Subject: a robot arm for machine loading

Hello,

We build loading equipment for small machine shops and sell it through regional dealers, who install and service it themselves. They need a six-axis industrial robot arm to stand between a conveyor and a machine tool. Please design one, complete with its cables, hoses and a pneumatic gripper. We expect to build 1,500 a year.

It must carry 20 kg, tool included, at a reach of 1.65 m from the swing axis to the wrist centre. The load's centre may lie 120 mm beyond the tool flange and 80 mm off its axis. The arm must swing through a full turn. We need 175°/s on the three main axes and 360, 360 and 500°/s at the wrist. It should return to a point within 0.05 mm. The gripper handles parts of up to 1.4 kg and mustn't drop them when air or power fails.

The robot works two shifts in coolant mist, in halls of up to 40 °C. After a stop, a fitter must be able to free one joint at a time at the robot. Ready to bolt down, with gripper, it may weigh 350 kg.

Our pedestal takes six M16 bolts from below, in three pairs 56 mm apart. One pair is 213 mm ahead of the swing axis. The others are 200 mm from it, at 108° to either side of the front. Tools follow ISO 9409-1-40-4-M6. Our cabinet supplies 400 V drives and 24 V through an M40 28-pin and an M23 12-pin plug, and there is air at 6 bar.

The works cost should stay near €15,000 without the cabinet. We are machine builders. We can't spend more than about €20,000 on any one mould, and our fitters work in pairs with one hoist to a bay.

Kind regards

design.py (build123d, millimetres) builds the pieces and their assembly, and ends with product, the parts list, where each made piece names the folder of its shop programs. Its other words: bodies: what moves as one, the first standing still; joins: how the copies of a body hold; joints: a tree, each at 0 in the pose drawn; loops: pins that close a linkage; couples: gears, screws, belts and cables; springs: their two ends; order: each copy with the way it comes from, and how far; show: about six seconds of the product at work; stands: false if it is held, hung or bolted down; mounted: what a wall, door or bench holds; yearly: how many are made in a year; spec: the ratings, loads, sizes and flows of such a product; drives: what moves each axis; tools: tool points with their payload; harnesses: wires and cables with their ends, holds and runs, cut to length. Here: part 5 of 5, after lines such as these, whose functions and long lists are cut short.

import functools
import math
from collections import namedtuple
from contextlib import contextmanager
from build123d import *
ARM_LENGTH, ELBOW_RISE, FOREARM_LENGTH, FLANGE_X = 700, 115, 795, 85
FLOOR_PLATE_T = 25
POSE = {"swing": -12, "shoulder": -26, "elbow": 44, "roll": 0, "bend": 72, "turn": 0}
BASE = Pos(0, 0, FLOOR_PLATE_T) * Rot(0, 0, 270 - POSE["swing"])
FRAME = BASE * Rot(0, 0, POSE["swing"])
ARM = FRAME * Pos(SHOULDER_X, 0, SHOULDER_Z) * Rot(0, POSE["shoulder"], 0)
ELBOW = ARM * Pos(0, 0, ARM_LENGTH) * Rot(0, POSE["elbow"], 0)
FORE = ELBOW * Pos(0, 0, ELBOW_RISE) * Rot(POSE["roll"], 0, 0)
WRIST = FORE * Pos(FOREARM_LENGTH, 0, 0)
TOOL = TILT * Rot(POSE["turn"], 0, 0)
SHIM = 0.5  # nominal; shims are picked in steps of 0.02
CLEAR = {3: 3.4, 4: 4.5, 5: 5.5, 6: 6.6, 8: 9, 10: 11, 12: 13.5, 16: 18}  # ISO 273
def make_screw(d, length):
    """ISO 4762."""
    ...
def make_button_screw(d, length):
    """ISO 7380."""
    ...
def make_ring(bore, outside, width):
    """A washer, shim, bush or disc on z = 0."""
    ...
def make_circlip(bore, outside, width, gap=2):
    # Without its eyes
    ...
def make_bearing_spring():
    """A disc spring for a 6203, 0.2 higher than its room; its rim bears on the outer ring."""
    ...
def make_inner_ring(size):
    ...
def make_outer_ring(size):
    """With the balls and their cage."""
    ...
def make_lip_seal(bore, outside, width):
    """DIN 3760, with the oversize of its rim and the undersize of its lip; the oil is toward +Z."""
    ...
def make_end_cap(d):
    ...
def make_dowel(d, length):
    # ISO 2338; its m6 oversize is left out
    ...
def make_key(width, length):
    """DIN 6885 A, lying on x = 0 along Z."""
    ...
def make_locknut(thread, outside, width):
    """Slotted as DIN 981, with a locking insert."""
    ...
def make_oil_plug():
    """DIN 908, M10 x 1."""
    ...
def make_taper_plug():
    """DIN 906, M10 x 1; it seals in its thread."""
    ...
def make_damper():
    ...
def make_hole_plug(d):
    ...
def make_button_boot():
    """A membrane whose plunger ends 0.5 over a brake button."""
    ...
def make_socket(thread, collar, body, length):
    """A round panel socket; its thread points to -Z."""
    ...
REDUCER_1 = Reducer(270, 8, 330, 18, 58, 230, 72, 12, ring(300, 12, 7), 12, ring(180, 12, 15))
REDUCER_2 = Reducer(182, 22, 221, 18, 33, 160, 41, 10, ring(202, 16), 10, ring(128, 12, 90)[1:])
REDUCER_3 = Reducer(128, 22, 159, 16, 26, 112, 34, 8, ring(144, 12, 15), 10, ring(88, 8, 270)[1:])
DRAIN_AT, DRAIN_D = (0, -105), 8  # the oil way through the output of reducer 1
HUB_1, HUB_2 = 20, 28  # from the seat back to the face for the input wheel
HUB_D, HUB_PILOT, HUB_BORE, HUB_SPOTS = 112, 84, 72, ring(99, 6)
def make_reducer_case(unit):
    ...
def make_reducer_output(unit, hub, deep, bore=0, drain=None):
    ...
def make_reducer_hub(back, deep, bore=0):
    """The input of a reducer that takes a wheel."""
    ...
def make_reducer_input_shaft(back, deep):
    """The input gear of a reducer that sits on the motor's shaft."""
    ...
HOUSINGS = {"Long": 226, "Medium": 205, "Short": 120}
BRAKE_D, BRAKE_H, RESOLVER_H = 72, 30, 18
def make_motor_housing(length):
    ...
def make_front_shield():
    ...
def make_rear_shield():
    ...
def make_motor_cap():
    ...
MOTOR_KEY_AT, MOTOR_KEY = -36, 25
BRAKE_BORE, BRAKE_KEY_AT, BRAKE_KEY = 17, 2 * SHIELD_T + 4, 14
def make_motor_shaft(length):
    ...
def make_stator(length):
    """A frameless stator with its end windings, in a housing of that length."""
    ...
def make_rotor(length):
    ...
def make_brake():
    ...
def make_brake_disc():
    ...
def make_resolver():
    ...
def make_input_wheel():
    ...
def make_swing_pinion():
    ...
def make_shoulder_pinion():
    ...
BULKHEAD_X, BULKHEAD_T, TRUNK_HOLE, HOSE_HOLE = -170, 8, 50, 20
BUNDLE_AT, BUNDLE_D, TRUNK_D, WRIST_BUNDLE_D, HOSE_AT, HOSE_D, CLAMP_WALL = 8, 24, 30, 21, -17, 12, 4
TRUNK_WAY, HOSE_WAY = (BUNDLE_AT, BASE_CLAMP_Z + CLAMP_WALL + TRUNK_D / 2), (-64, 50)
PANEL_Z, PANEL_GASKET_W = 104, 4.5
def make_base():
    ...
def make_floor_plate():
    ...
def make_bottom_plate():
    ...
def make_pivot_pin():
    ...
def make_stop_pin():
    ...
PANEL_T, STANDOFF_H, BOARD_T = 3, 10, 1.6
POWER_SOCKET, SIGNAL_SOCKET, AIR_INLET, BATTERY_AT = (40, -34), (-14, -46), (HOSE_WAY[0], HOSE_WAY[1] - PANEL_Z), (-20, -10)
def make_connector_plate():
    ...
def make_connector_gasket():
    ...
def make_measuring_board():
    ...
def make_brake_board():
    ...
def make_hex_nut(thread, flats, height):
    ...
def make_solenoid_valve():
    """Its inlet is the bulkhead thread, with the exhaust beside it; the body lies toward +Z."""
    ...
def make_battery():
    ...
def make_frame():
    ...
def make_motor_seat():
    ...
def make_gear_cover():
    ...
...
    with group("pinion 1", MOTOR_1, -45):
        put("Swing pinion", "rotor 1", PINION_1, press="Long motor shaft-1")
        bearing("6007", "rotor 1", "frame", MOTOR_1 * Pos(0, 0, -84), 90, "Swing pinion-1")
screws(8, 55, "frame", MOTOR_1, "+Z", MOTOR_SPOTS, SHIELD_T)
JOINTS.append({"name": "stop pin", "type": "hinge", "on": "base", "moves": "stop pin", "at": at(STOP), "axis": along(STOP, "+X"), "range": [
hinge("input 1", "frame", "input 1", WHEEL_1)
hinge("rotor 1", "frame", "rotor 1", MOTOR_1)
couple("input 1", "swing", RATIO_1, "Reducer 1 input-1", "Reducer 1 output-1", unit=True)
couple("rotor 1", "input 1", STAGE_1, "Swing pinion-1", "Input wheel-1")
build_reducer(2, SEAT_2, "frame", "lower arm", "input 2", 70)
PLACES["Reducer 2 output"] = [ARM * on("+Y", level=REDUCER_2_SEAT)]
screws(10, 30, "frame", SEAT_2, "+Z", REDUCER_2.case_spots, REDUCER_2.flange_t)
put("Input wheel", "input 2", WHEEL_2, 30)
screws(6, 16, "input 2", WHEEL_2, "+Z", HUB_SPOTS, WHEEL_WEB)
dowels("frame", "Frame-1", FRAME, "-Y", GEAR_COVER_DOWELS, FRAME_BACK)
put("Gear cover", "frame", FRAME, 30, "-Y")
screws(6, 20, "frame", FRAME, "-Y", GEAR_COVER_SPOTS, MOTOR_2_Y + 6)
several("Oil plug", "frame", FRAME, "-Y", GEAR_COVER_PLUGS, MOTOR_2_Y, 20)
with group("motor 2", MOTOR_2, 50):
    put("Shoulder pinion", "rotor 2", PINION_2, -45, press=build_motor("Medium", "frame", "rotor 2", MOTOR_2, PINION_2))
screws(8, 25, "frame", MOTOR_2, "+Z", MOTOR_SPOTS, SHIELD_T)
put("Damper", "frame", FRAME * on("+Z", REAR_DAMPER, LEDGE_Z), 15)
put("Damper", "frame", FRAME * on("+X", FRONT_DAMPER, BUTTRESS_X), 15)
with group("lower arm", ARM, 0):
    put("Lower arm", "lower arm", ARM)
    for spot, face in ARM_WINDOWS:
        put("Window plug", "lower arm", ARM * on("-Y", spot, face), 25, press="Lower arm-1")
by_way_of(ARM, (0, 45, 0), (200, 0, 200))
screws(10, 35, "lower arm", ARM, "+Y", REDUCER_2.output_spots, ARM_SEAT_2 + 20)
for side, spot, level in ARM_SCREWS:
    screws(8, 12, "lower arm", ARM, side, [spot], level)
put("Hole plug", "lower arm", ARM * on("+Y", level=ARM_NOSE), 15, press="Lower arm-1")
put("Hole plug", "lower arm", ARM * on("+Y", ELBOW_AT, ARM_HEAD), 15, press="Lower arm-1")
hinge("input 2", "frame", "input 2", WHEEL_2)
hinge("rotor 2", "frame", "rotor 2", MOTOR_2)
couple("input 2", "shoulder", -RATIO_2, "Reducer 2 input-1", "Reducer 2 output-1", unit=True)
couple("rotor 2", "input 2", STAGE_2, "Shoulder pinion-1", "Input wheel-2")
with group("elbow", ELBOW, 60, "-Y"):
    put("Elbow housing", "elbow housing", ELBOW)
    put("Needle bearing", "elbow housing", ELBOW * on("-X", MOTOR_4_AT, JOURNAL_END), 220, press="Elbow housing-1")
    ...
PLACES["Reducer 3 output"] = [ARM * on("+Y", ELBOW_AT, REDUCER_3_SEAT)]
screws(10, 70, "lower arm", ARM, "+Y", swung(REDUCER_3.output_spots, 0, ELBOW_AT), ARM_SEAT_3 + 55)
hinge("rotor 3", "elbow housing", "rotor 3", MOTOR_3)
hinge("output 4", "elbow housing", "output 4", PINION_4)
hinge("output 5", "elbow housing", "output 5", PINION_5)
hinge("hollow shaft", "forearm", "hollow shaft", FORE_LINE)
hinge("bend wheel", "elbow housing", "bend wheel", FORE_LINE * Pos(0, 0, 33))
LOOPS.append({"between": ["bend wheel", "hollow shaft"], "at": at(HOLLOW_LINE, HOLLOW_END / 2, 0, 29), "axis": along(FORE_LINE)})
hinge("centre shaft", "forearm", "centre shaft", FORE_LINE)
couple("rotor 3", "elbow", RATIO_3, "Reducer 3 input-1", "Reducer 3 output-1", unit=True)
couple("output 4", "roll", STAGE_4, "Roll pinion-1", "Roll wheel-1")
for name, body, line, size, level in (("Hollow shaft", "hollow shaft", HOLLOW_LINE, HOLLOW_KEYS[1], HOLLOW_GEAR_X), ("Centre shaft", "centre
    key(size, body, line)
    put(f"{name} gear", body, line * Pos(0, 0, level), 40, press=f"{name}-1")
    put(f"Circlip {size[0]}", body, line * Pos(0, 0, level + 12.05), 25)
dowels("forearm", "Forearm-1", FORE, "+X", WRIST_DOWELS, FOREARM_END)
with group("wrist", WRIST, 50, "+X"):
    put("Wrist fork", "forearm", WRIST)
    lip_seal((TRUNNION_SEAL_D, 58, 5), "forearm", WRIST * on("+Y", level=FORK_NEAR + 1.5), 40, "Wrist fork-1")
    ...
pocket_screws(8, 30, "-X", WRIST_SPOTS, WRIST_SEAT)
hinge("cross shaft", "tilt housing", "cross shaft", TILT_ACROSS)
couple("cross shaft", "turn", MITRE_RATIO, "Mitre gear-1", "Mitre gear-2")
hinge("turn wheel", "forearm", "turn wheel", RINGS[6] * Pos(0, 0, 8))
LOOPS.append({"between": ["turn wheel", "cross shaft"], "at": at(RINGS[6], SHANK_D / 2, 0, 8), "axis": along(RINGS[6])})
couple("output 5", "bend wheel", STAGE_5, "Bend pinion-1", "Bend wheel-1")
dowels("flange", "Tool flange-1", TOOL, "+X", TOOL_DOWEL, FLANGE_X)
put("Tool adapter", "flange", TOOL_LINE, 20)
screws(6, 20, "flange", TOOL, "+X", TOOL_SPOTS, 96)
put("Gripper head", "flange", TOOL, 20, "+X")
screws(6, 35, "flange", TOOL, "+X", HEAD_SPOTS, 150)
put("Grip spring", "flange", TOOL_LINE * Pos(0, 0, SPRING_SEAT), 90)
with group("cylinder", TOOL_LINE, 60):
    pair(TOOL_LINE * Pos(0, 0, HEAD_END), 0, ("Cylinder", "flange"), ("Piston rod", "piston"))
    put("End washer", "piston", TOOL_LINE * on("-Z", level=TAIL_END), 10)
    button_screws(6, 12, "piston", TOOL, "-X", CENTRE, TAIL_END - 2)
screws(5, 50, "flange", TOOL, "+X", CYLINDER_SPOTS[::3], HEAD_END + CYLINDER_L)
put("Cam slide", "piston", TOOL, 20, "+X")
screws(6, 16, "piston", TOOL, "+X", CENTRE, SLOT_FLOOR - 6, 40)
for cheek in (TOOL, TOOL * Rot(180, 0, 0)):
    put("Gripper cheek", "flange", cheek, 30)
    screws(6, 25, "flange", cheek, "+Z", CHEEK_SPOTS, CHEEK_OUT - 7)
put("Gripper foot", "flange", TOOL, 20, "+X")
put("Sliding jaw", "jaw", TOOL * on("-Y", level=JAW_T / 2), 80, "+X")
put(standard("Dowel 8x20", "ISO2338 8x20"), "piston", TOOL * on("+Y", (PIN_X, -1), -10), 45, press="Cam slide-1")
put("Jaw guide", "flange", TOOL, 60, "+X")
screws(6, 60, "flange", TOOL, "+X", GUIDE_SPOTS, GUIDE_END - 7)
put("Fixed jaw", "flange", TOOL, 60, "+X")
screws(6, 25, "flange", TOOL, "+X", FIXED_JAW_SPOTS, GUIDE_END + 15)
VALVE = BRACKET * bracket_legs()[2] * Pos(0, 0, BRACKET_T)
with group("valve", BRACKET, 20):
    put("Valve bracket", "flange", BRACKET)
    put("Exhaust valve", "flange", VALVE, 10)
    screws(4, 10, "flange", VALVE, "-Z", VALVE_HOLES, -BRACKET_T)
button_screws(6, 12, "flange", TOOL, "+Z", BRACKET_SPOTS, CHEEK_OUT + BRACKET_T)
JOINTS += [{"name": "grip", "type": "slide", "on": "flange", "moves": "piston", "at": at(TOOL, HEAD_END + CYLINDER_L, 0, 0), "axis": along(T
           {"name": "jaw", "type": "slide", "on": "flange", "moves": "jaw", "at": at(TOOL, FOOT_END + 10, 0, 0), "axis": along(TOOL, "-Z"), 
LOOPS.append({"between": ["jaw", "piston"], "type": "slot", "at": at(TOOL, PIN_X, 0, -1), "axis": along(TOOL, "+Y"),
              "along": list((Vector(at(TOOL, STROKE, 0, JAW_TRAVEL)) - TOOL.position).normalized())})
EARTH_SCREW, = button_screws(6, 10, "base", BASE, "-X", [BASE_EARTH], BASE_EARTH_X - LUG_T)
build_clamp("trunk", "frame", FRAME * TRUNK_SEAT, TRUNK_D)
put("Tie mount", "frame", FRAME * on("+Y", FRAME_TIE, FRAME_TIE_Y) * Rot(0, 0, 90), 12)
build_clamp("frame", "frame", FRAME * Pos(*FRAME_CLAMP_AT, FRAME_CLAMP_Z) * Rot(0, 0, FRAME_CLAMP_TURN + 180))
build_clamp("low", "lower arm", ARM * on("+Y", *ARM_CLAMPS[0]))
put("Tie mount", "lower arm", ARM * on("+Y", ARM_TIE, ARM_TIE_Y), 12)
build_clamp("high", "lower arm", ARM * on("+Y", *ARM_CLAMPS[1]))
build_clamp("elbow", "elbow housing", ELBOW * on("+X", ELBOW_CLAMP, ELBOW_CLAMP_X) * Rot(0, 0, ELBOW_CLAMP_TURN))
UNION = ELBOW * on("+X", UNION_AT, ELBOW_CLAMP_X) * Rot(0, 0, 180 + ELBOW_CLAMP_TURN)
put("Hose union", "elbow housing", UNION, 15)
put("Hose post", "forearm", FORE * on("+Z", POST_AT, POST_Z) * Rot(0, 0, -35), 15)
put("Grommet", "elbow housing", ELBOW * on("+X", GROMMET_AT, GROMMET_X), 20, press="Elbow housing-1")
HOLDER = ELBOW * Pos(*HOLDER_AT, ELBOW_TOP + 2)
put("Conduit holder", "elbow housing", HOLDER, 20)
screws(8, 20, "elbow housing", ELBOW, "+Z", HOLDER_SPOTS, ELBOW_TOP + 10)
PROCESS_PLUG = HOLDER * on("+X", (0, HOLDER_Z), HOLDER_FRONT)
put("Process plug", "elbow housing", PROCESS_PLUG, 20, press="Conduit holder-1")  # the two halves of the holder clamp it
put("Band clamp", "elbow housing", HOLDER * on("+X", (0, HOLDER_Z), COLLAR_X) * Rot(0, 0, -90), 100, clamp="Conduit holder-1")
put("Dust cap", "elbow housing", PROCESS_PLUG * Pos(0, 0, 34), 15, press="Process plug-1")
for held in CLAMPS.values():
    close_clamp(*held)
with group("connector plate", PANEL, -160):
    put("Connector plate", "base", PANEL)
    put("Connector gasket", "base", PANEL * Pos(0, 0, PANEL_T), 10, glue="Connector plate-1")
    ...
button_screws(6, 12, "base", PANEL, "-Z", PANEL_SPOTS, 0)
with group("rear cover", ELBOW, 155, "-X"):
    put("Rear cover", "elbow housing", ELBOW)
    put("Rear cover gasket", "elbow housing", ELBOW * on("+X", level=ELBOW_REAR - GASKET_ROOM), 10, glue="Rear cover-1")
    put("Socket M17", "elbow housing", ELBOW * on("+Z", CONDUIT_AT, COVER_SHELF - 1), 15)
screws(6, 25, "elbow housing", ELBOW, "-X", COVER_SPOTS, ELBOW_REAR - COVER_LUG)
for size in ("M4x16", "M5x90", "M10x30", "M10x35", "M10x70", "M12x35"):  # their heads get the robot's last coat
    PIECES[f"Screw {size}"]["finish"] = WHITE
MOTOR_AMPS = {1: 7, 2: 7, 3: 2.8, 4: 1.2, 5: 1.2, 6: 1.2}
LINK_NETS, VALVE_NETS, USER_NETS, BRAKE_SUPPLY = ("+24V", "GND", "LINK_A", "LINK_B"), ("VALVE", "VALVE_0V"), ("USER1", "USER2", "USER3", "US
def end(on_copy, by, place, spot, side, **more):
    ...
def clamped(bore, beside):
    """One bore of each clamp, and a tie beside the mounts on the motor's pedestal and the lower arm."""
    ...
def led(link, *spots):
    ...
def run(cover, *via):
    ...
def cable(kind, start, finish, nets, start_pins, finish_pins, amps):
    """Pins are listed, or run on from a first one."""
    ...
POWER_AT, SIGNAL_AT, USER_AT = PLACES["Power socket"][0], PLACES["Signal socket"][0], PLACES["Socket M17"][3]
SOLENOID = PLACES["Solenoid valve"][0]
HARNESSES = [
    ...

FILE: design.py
    {"name": "Air to the elbow", "after": "Dust cap-1",
     "ends": {"valve": end("Solenoid valve-1", "fitting", SOLENOID, (0, 0, 44), "+Z"), "union": end("Hose union-1", "fitting", UNION, (0, -UNION_W / 2, UNION_LEVEL), "-Y")},
     "holds": {name: hold for name, hold in clamped(HOSE_AT, -11.5).items() if name != "base"},
     "runs": [run("sleeve", "valve", 1126, *led(BASE, (BULKHEAD_X + 15, *HOSE_WAY), (-100, -115, 56), (-20, -170, 60), (100, -140, 56), (120, -60, 36), (50, -40, 22), (-30, -45, 24), (-40, 0, 44),
                                                (-13, 14, 90), (-10, 18, 160)), *led(FRAME, (8, 16, 237), (-15, 8, 314), (-58, 6, 324)), "trunk"),
              ["trunk", 231, *led(FRAME, (-134, 70, 292), (-130, 135, 277), (-106, 178, 260)), "pedestal", 215, *led(FRAME, (-10, 202, 250), (45, 198, 243)),
               "frame", 490, *led(FRAME, (180, 128, 262), (238, 112, 324), (262, 84, 388), (230, 22, 462), (162, 18, 502)), "low"],
              run("sleeve", "low", 126, "tie", 384, *led(ARM, (32, 80, 335), (34, 126, 385), (30, 168, 471), (22, 194, 545)), "high"),
              ["high", 525, *led(ARM, (54, 220, 672), (130, 222, 712), (186, 198, 690), (178, 140, 668)), *led(ELBOW, (124, 80, 26)), "elbow", 37, "union"]],
     "cables": [{"kind": "red PU hose 12x8", "d": HOSE_D, "from": "valve", "to": "union"}]},
    # Its coil is not tied, so that it pays out through the eye for the whole roll and turn
    {"name": "Air to the gripper",
     "ends": {"union": end("Hose union-1", "fitting", UNION, (0, 0, UNION_LEVEL + UNION_W / 2), "+Z"), "valve": end("Exhaust valve-1", "fitting", VALVE, (60, 0, 14), "-X")},
     "runs": [["union", 1730, *led(FORE, (190, 10, -155), (236, 85, -108), (266, 124, -38), (299, 100, 32), (345, 42, 78), (*POST_AT, POST_Z + POST_H), (454, -32, 92), (520, -66, 78)),
               *led(WRIST, (-238, -110, 10), (-216, -106, -72), (-190, -88, -163), (-156, -72, -250), (-110, -58, -305), (-58, -50, -320), (-22, -52, -280), (-30, -62, -212), (-78, -72, -180),
                    (-114, -80, -218), (-100, -86, -276), (-36, -88, -282)),
               *led(TOOL, (190, -82, -50), (150, -66, 10), (158, -38, 66), (200, -8, 82)), "valve"]],
     "cables": [{"kind": "blue PU hose 10x6.5", "d": BLUE_D, "from": "union", "to": "valve"}]},
    {"name": "Air to the cylinder",
     "ends": {"valve": end("Exhaust valve-1", "fitting", VALVE, (78, -13, 16), "-Y"), "cylinder": end("Cylinder-1", "fitting", TOOL, (HEAD_END + CYLINDER_L - 7, -CYLINDER_W / 2, 0), "-Y")},
     "runs": [["valve", 160, *led(TOOL, (258, -44, 70), (236, -64, 36), (214, -50, 5)), "cylinder"]],
     "cables": [{"kind": "blue PU hose 6x4", "d": 6, "from": "valve", "to": "cylinder"}]},
    {"name": "Process cable",
     "ends": {"arm": end("Socket M17-4", "M17 7", USER_AT, (0, 0, 18), "+Z"), "tool": end("Conduit holder-1", "M23 6", PROCESS_PLUG, (0, 0, -10), "-Z", drawn="Process plug-1")},
     "holds": {"holder": {"by": "Conduit holder-1", "at": at(HOLDER, HOLDER_REAR + 10, 0, HOLDER_Z), "along": along(HOLDER, "+X")}},
     "runs": [run("conduit 20", "arm", 276, *led(ELBOW, (-232, -44, 270), (-185, -38, 288)), "holder"), ["holder", 160, "tool"]],
     "cables": [cable("4x0.25 cable", "arm", "tool", USER_NETS, 1, 1, 0.5)]},
    *[{"name": f"{name} floor cable",
       "ends": {"robot": end(f"{name} socket-1", plug, place, (0, 0, length), "+Z"), "cabinet": {"by": "open", "at": at(BASE, -740, y, d / 2 - FLOOR_PLATE_T + 2), "out": along(BASE * Rot(0, -20, 0), "+X")}},
       "runs": [["robot", free, *led(BASE, (-520, y, PANEL_Z + z), (-630, y, 40)), "cabinet"]],
       "cables": [{"kind": f"ready-made screened {name.lower()} cable", "d": d, "from": "robot", "to": "cabinet", "amps": amps}]}
      for name, plug, place, length, (y, z), d, free, amps in (("Power", "M40 28", POWER_AT, 26, POWER_SOCKET, 26, 300, MOTOR_AMPS[1]), ("Signal", "M23 12", SIGNAL_AT, 20, SIGNAL_SOCKET, 10, 340, 0.5))]]


def copies(name, piece):
    return [place * piece for place in PLACES[name]]


if __name__ == "__main__":
    assembly = Compound(children=[
        *copies("Floor plate", make_floor_plate()),  # Floor plate
        *copies("Dowel 12x24", make_dowel(12, 24)),  # Dowel 12x24
        *copies("Frame", make_frame()),  # Frame
        *copies("Reducer 1 case", make_reducer_case(REDUCER_1)),  # Reducer 1 case
        *copies("Reducer 1 output", make_reducer_output(REDUCER_1, HUB_D, 40, HUB_BORE, DRAIN_AT)),  # Reducer 1 output
        *copies("Reducer 1 input", make_reducer_hub(HUB_1, 40, HUB_BORE)),  # Reducer 1 input
        *copies("Input wheel", make_input_wheel()),  # Input wheel
        *copies("Screw M6x16", make_screw(6, 16)),  # Screw M6x16
        *copies("Screw M12x35", make_screw(12, 35)),  # Screw M12x35
        *copies("Base", make_base()),  # Base
        *copies("Lip seal 68x90x10", make_lip_seal(68, 90, 10)),  # Lip seal 68x90x10
        *copies("Screw M16x25", make_screw(16, 25)),  # Screw M16x25
        *copies("Taper plug", make_taper_plug()),  # Taper plug
        *copies("Stop pin", make_stop_pin()),  # Stop pin
        *copies("Pivot pin", make_pivot_pin()),  # Pivot pin
        *copies("Bottom plate", make_bottom_plate()),  # Bottom plate
        *copies("Button screw M6x12", make_button_screw(6, 12)),  # Button screw M6x12
        *copies("Washer M16", make_ring(17, 30, 3)),  # Washer M16
        *copies("Screw M16x55", make_screw(16, 55)),  # Screw M16x55
        *copies("Cable sleeve", make_cable_sleeve()),  # Cable sleeve
        *copies("Edge guard", make_edge_guard()),  # Edge guard
        *copies("Screw M4x12", make_screw(4, 12)),  # Screw M4x12
        *copies("Oil plug", make_oil_plug()),  # Oil plug
        *copies("Dowel 6x16", make_dowel(6, 16)),  # Dowel 6x16
        *copies("Motor seat", make_motor_seat()),  # Motor seat
        *copies("Screw M8x35", make_screw(8, 35)),  # Screw M8x35
        *copies("Front shield", make_front_shield()),  # Front shield
        *copies("Long motor shaft", make_motor_shaft(HOUSINGS["Long"])),  # Long motor shaft
        *copies("Long rotor", make_rotor(HOUSINGS["Long"])),  # Long rotor
        *copies("Bearing 6204 inner", make_inner_ring("6204")),  # Bearing 6204 inner
        *copies("Bearing 6204 outer", make_outer_ring("6204")),  # Bearing 6204 outer
        *copies("Bearing 6203 inner", make_inner_ring("6203")),  # Bearing 6203 inner
        *copies("Bearing 6203 outer", make_outer_ring("6203")),  # Bearing 6203 outer
        *copies("Lip seal 20x32x5", make_lip_seal(20, 32, 5)),  # Lip seal 20x32x5
        *copies("Long motor housing", make_motor_housing(HOUSINGS["Long"])),  # Long motor housing
        *copies("Long stator", make_stator(HOUSINGS["Long"])),  # Long stator
        *copies("Screw M5x16", make_screw(5, 16)),  # Screw M5x16
        *copies("Bearing spring", make_bearing_spring()),  # Bearing spring

        *copies("Rear shield", make_rear_shield()),  # Rear shield
        *copies("Socket M17", make_socket(16, 21, 17, 18)),  # Socket M17
        *copies("Socket M12", make_socket(12, 16, 12, 14)),  # Socket M12
        *copies("Brake key", make_key(5, BRAKE_KEY)),  # Brake key
        *copies("Dowel 4x10", make_dowel(4, 10)),  # Dowel 4x10
        *copies("Brake", make_brake()),  # Brake
        *copies("Brake disc", make_brake_disc()),  # Brake disc
        *copies("Resolver", make_resolver()),  # Resolver
        *copies("Resolver rotor", make_ring(10, 20, RESOLVER_H - 2)),  # Resolver rotor
        *copies("Button screw M4x8", make_button_screw(4, 8)),  # Button screw M4x8
        *copies("Screw M4x40", make_screw(4, 40)),  # Screw M4x40
        *copies("Motor cap", make_motor_cap()),  # Motor cap
        *copies("Screw M5x90", make_screw(5, 90)),  # Screw M5x90
        *copies("Motor key", make_key(6, MOTOR_KEY)),  # Motor key
        *copies("Swing pinion", make_swing_pinion()),  # Swing pinion
        *copies("Bearing 6007 inner", make_inner_ring("6007")),  # Bearing 6007 inner
        *copies("Bearing 6007 outer", make_outer_ring("6007")),  # Bearing 6007 outer
        *copies("Screw M8x55", make_screw(8, 55)),  # Screw M8x55
        *copies("Reducer 2 case", make_reducer_case(REDUCER_2)),  # Reducer 2 case
        *copies("Reducer 2 output", make_reducer_output(REDUCER_2, HUB_D, 4)),  # Reducer 2 output
        *copies("Reducer 2 input", make_reducer_hub(HUB_2, 4)),  # Reducer 2 input
        *copies("Screw M10x30", make_screw(10, 30)),  # Screw M10x30
        *copies("Gear cover", make_gear_cover()),  # Gear cover
        *copies("Screw M6x20", make_screw(6, 20)),  # Screw M6x20
        *copies("Medium motor shaft", make_motor_shaft(HOUSINGS["Medium"])),  # Medium motor shaft
        *copies("Short motor shaft", make_motor_shaft(HOUSINGS["Short"])),  # Short motor shaft
        *copies("Medium rotor", make_rotor(HOUSINGS["Medium"])),  # Medium rotor
        *copies("Short rotor", make_rotor(HOUSINGS["Short"])),  # Short rotor
        *copies("Medium motor housing", make_motor_housing(HOUSINGS["Medium"])),  # Medium motor housing
        *copies("Short motor housing", make_motor_housing(HOUSINGS["Short"])),  # Short motor housing
        *copies("Medium stator", make_stator(HOUSINGS["Medium"])),  # Medium stator
        *copies("Short stator", make_stator(HOUSINGS["Short"])),  # Short stator
        *copies("Shoulder pinion", make_shoulder_pinion()),  # Shoulder pinion
        *copies("Screw M8x25", make_screw(8, 25)),  # Screw M8x25
        *copies("Damper", make_damper()),  # Damper
        *copies("Elbow damper", make_ring(16.1, 30, ELBOW_DAMPER_H)),  # Elbow damper
        *copies("Lower arm", make_lower_arm()),  # Lower arm
        *copies("Screw M10x35", make_screw(10, 35)),  # Screw M10x35
        *copies("Hole plug", make_hole_plug(ARM_HOLE)),  # Hole plug
        *copies("Screw M8x12", make_screw(8, 12)),  # Screw M8x12
        *copies("Window plug", make_hole_plug(WINDOW_D)),  # Window plug
        *copies("Elbow housing", make_elbow_housing()),  # Elbow housing
        *copies("Reducer 3 case", make_reducer_case(REDUCER_3)),  # Reducer 3 case
        *copies("Reducer 3 output", make_reducer_output(REDUCER_3, 32, 10)),  # Reducer 3 output
        *copies("Reducer 3 input", make_reducer_input_shaft(REDUCER_3_SEAT - MOTOR_3_Y - 7, 10)),  # Reducer 3 input
        *copies("Screw M8x30", make_screw(8, 30)),  # Screw M8x30
        *copies("Needle bearing", make_ring(14.04, 20.03, 12)),  # Needle bearing
        *copies("Spindle", make_spindle()),  # Spindle
        *copies("Bearing cap", make_bearing_cap()),  # Bearing cap
        *copies("Lip seal 75x90x8", make_lip_seal(75, 90, 8)),  # Lip seal 75x90x8
        *copies("Bearing 7013 inner", make_inner_ring("7013")),  # Bearing 7013 inner
        *copies("Bearing 7013 outer", make_outer_ring("7013")),  # Bearing 7013 outer
        *copies("Spindle nut", make_locknut(60, 80, 14)),  # Spindle nut
        *copies("Bearing spacer", make_bearing_spacer()),  # Bearing spacer
        *copies("Bearing 7012 inner", make_inner_ring("7012")),  # Bearing 7012 inner
        *copies("Bearing 7012 outer", make_outer_ring("7012")),  # Bearing 7012 outer
        *copies("Lip seal 28x35x5", make_lip_seal(28, 35, 5)),  # Lip seal 28x35x5
        *copies("Bearing 6805 inner", make_inner_ring("6805")),  # Bearing 6805 inner
        *copies("Bearing 6805 outer", make_outer_ring("6805")),  # Bearing 6805 outer
        *copies("Roll wheel", make_roll_wheel()),  # Roll wheel
        *copies("Counter wheel", make_counter_wheel()),  # Counter wheel
        *copies("Screw M6x30", make_screw(6, 30)),  # Screw M6x30
        *copies("Screw M6x25", make_screw(6, 25)),  # Screw M6x25
        *copies("Hollow shaft", make_hollow_shaft()),  # Hollow shaft
        *copies("Bush", make_bush()),  # Bush
        *copies("Lip seal 14x20x3", make_lip_seal(*CENTRE_SEAL)),  # Lip seal 14x20x3
        *copies("Rear bush", make_rear_bush()),  # Rear bush
        *copies("Spacer sleeve", make_spacer_sleeve()),  # Spacer sleeve
        *copies("Key 4x10", make_key(4, 10)),  # Key 4x10
        *copies("Key 4x14", make_key(4, 14)),  # Key 4x14
        *copies("Bend wheel", make_bend_wheel()),  # Bend wheel
        *copies("Circlip 25", make_circlip(23.9, 30, 1.2)),  # Circlip 25
        *copies("Circlip 14", make_circlip(13.4, 18, 1)),  # Circlip 14
        *copies("Motor plate", make_motor_plate()),  # Motor plate
        *copies("Gearmotor", make_gearmotor()),  # Gearmotor
        *copies("Gearmotor shaft", make_gearmotor_shaft()),  # Gearmotor shaft
        *copies("Turn gearmotor", make_gearmotor()),  # Turn gearmotor
        *copies("Turn gearmotor shaft", make_gearmotor_shaft()),  # Turn gearmotor shaft
        *copies("Bend pinion", make_bend_pinion()),  # Bend pinion
        *copies("Roll pinion", make_roll_pinion()),  # Roll pinion
        *copies("Motor bell", make_motor_bell()),  # Motor bell
        *copies("Coupling", make_coupling()),  # Coupling
        *copies("Coupling hub", make_coupling_hub()),  # Coupling hub
        *copies("Screw M5x20", make_screw(5, 20)),  # Screw M5x20
        *copies("Screw M5x70", make_screw(5, 70)),  # Screw M5x70
        *copies("Centre shaft", make_centre_shaft()),  # Centre shaft
        *copies("Forearm", make_forearm()),  # Forearm
        *copies("Screw M10x70", make_screw(10, 70)),  # Screw M10x70
        *copies("Hollow shaft gear", make_input_gear(HOLLOW_GEAR_STEPS)),  # Hollow shaft gear
        *copies("Centre shaft gear", make_input_gear(CENTRE_GEAR_STEPS)),  # Centre shaft gear
        *copies("Wrist gear", make_input_gear(INPUT_GEAR_STEPS)),  # Wrist gear
        *copies("Wrist fork", make_wrist_fork()),  # Wrist fork
        *copies("Tilt housing", make_tilt_housing()),  # Tilt housing
        *copies("Bearing 6806 inner", make_inner_ring("6806")),  # Bearing 6806 inner
        *copies("Bearing 6806 outer", make_outer_ring("6806")),  # Bearing 6806 outer
        *copies("Mitre gear", make_mitre_gear()),  # Mitre gear
        *copies("Trunnion", make_trunnion()),  # Trunnion
        *copies("Far trunnion", make_far_trunnion()),  # Far trunnion
        *copies("Trunnion shim", make_trunnion_shim()),  # Trunnion shim
        *copies("Button screw M4x6", make_button_screw(4, 6)),  # Button screw M4x6
        *copies("Button screw M4x12", make_button_screw(4, 12)),  # Button screw M4x12
        *copies("Bearing 6809 inner", make_inner_ring("6809")),  # Bearing 6809 inner
        *copies("Bearing 6809 outer", make_outer_ring("6809")),  # Bearing 6809 outer
        *copies("Snap ring", make_circlip(54.6, 59.2, 1.5, 8)),  # Snap ring
        *copies("Bend ring gear", make_bend_ring_gear()),  # Bend ring gear
        *copies("Screw M5x45", make_screw(5, 45)),  # Screw M5x45
        *copies("Cross shaft", make_cross_shaft()),  # Cross shaft
        *copies("Key 5x10", make_key(5, 10)),  # Key 5x10
        *copies("Key 5x16", make_key(5, SHANK_KEY)),  # Key 5x16
        *copies("Shaft shim", make_ring(17.1, 24, SHIM)),  # Shaft shim
        *copies("Bore shim", make_ring(30, 34.9, SHIM)),  # Bore shim
        *copies("Support washer", make_ring(17.1, 24, SUPPORT_T)),  # Support washer
        *copies("Preload shim", make_ring(26, 29.9, SHIM)),  # Preload shim
        *copies("End washer", make_ring(CLEAR[6], 22, 2)),  # End washer
        *copies("Turn ring gear", make_turn_ring_gear()),  # Turn ring gear
        *copies("Circlip 12", make_circlip(11.5, 15, 1)),  # Circlip 12
        *copies("End cap", make_end_cap(FAR_ROOM_D)),  # End cap
        *copies("Tool flange", make_tool_flange()),  # Tool flange
        *copies("Nose ring", make_nose_ring()),  # Nose ring
        *copies("Lip seal 32x42x4", make_lip_seal(32, 42, 4)),  # Lip seal 32x42x4
        *copies("Lip seal 30x52x5", make_lip_seal(30, 52, 5)),  # Lip seal 30x52x5
        *copies("Lip seal 48x58x5", make_lip_seal(48, 58, 5)),  # Lip seal 48x58x5
        *copies("Bearing 7005 inner", make_inner_ring("7005")),  # Bearing 7005 inner
        *copies("Bearing 7005 outer", make_outer_ring("7005")),  # Bearing 7005 outer
        *copies("Flange nut", make_locknut(25, 38, 10)),  # Flange nut
        *copies("Pinion shaft", make_pinion_shaft()),  # Pinion shaft
        *copies("Eccentric bush", make_eccentric_bush()),  # Eccentric bush
        *copies("Bearing 6903 inner", make_inner_ring("6903")),  # Bearing 6903 inner
        *copies("Bearing 6903 outer", make_outer_ring("6903")),  # Bearing 6903 outer
        *copies("Bearing 6003 inner", make_inner_ring("6003")),  # Bearing 6003 inner
        *copies("Bearing 6003 outer", make_outer_ring("6003")),  # Bearing 6003 outer
        *copies("Bend bevel pinion", make_shank_pinion(BEND_PINION)),  # Bend bevel pinion
        *copies("Bearing retainer", make_bearing_retainer()),  # Bearing retainer
        *copies("Button screw M4x10", make_button_screw(4, 10)),  # Button screw M4x10
        *copies("Turn bevel pinion", make_shank_pinion(TURN_PINION)),  # Turn bevel pinion
        *copies("Side cover", make_side_cover()),  # Side cover
        *copies("Screw M4x16", make_screw(4, 16)),  # Screw M4x16
        *copies("Tool adapter", make_tool_adapter()),  # Tool adapter
        *copies("Gripper head", make_gripper_head()),  # Gripper head
        *copies("Screw M6x35", make_screw(6, 35)),  # Screw M6x35
        *copies("Grip spring", make_grip_spring()),  # Grip spring
        *copies("Cylinder", make_cylinder()),  # Cylinder
        *copies("Piston rod", make_piston_rod()),  # Piston rod
        *copies("Screw M5x50", make_screw(5, 50)),  # Screw M5x50
        *copies("Cam slide", make_cam_slide()),  # Cam slide
        *copies("Gripper cheek", make_gripper_cheek()),  # Gripper cheek
        *copies("Gripper foot", make_gripper_foot()),  # Gripper foot
        *copies("Sliding jaw", make_sliding_jaw()),  # Sliding jaw
        *copies("Dowel 8x20", make_dowel(8, 20)),  # Dowel 8x20
        *copies("Jaw guide", make_jaw_guide()),  # Jaw guide
        *copies("Screw M6x60", make_screw(6, 60)),  # Screw M6x60
        *copies("Fixed jaw", make_fixed_jaw()),  # Fixed jaw
        *copies("Valve bracket", make_valve_bracket()),  # Valve bracket
        *copies("Exhaust valve", make_exhaust_valve()),  # Exhaust valve
        *copies("Screw M4x10", make_screw(4, 10)),  # Screw M4x10
        *copies("Button screw M6x10", make_button_screw(6, 10)),  # Button screw M6x10
        *copies("Trunk clamp", make_clamp(TRUNK_D)),  # Trunk clamp
        *copies("Hose clamp", make_clamp(BUNDLE_D)),  # Hose clamp
        *copies("Tie mount", make_tie_mount()),  # Tie mount
        *copies("Hose union", make_hose_union()),  # Hose union
        *copies("Hose post", make_hose_post()),  # Hose post
        *copies("Grommet", make_grommet(*GROMMETS["Grommet"])),  # Grommet
        *copies("Trunk grommet", make_grommet(*GROMMETS["Trunk grommet"])),  # Trunk grommet
        *copies("Hose grommet", make_grommet(*GROMMETS["Hose grommet"])),  # Hose grommet
        *copies("Conduit holder", make_conduit_holder()),  # Conduit holder
        *copies("Band clamp", make_band_clamp()),  # Band clamp
        *copies("Screw M8x20", make_screw(8, 20)),  # Screw M8x20
        *copies("Process plug", make_process_plug()),  # Process plug
        *copies("Dust cap", make_dust_cap()),  # Dust cap
        *copies("Clamp plate", make_clamp_plate()),  # Clamp plate
        *copies("Button screw M6x45", make_button_screw(6, 45)),  # Button screw M6x45
        *copies("Button screw M6x50", make_button_screw(6, 50)),  # Button screw M6x50
        *copies("Nut plate", make_nut_plate()),  # Nut plate
        *copies("Connector plate", make_connector_plate()),  # Connector plate
        *copies("Connector gasket", make_connector_gasket()),  # Connector gasket
        *copies("Button boot", make_button_boot()),  # Button boot
        *copies("Power socket", make_socket(40, 50, 42, 26)),  # Power socket
        *copies("Panel nut M40", make_hex_nut(40, 46, 4)),  # Panel nut M40
        *copies("Signal socket", make_socket(20, 28, 23, 20)),  # Signal socket
        *copies("Panel nut M20", make_hex_nut(20, 24, 4)),  # Panel nut M20
        *copies("Solenoid valve", make_solenoid_valve()),  # Solenoid valve
        *copies("Panel nut M16", make_hex_nut(16, 20, 4)),  # Panel nut M16
        *copies("Enable button", make_socket(16, 20, 13, 6)),  # Enable button
        *copies("Silencer", make_socket(10, 14, 11, 18)),  # Silencer
        *copies("Battery", make_battery()),  # Battery
        *copies("Standoff", make_hex_nut(3, 5.5, STANDOFF_H)),  # Standoff
        *copies("Button screw M3x8", make_button_screw(3, 8)),  # Button screw M3x8
        *copies("Measuring board", make_measuring_board()),  # Measuring board
        *copies("Brake board", make_brake_board()),  # Brake board
        *copies("Button screw M3x6", make_button_screw(3, 6)),  # Button screw M3x6
        *copies("Rear cover", make_rear_cover()),  # Rear cover
        *copies("Rear cover gasket", make_rear_cover_gasket()),  # Rear cover gasket
    ])

product = {
    "name": "Six-axis handling robot, 20 kg, 1.65 m",
    "yearly": 1500,
    "pieces": PIECES,
    "bodies": BODIES,
    "joins": JOINS,
    "joints": JOINTS,
    "couples": COUPLES,
    "loops": LOOPS,
    "springs": [{"copy": "Grip spring-1", "from": ["flange", at(TOOL, SPRING_SEAT, 0, 0)], "to": ["piston", at(TOOL, SPRING_SEAT + SPRING_L, 0, 0)]}],
    "drives": [
        {"joint": "swing", "by": ["Long stator-1", "Long rotor-1"], "rated": 1100, "peak": 3000, "speed": 175, "brake": True},
        {"joint": "shoulder", "by": ["Medium stator-1", "Medium rotor-1"], "rated": 1190, "peak": 3000, "speed": 175, "brake": True},
        {"joint": "elbow", "by": ["Short stator-1", "Short rotor-1"], "rated": 400, "peak": 1000, "speed": 175, "brake": True},
        {"joint": "roll", "by": ["Gearmotor-2", "Gearmotor shaft-2"], "rated": 69, "peak": 110, "speed": 360, "brake": True},
        {"joint": "bend", "by": ["Gearmotor-1", "Gearmotor shaft-1"], "rated": 62, "peak": 90, "speed": 360, "brake": True, "with": "roll"},
        {"joint": "turn", "by": ["Turn gearmotor-1", "Turn gearmotor shaft-1"], "rated": 22, "peak": 36, "speed": 500, "brake": True, "with": "bend"},  # and with the roll
        {"joint": "grip", "by": ["Cylinder-1", "Piston rod-1"], "rated": 415, "peak": 415, "speed": 100}],
    "tools": [{"on": "Tool flange-1", "at": at(TOOL, FLANGE_X, 0, 0), "payload_kg": 20}],
    "harnesses": HARNESSES,
    "order": STEPS[0],
    "show": [{"move": dict(zip((*POSE, "grip"), values)), "seconds": seconds} for *values, seconds in (
        (0, 52, -22, 0, -30, 0, 0, 1.2), (0, 52, -22, 0, -30, 0, STROKE, 0.3), (0, 20, -30, 0, 10, 0, STROKE, 0.8), (95, 20, -30, 70, -35, -90, STROKE, 1.3),
        (95, 60, -38, 0, -22, 90, STROKE, 1.2), (95, 60, -38, 0, -22, 90, 0, 0.3), (0, 0, 0, 0, 0, 0, 0, 1.4))],
    "stands": False,
    "mounted": ["Floor plate-1"],
    "spec": {"grams": 292000, "mates": [["Tool flange-1", "PCD 40"]],
             # The air goes on from the valve through the three hoses to the cylinder
             "flows": [{"of": "air", "bar": 6, "in": at(SOLENOID, 0, 0, -12), "out": at(SOLENOID, 0, 0, 42), "bore": 6}]},
}
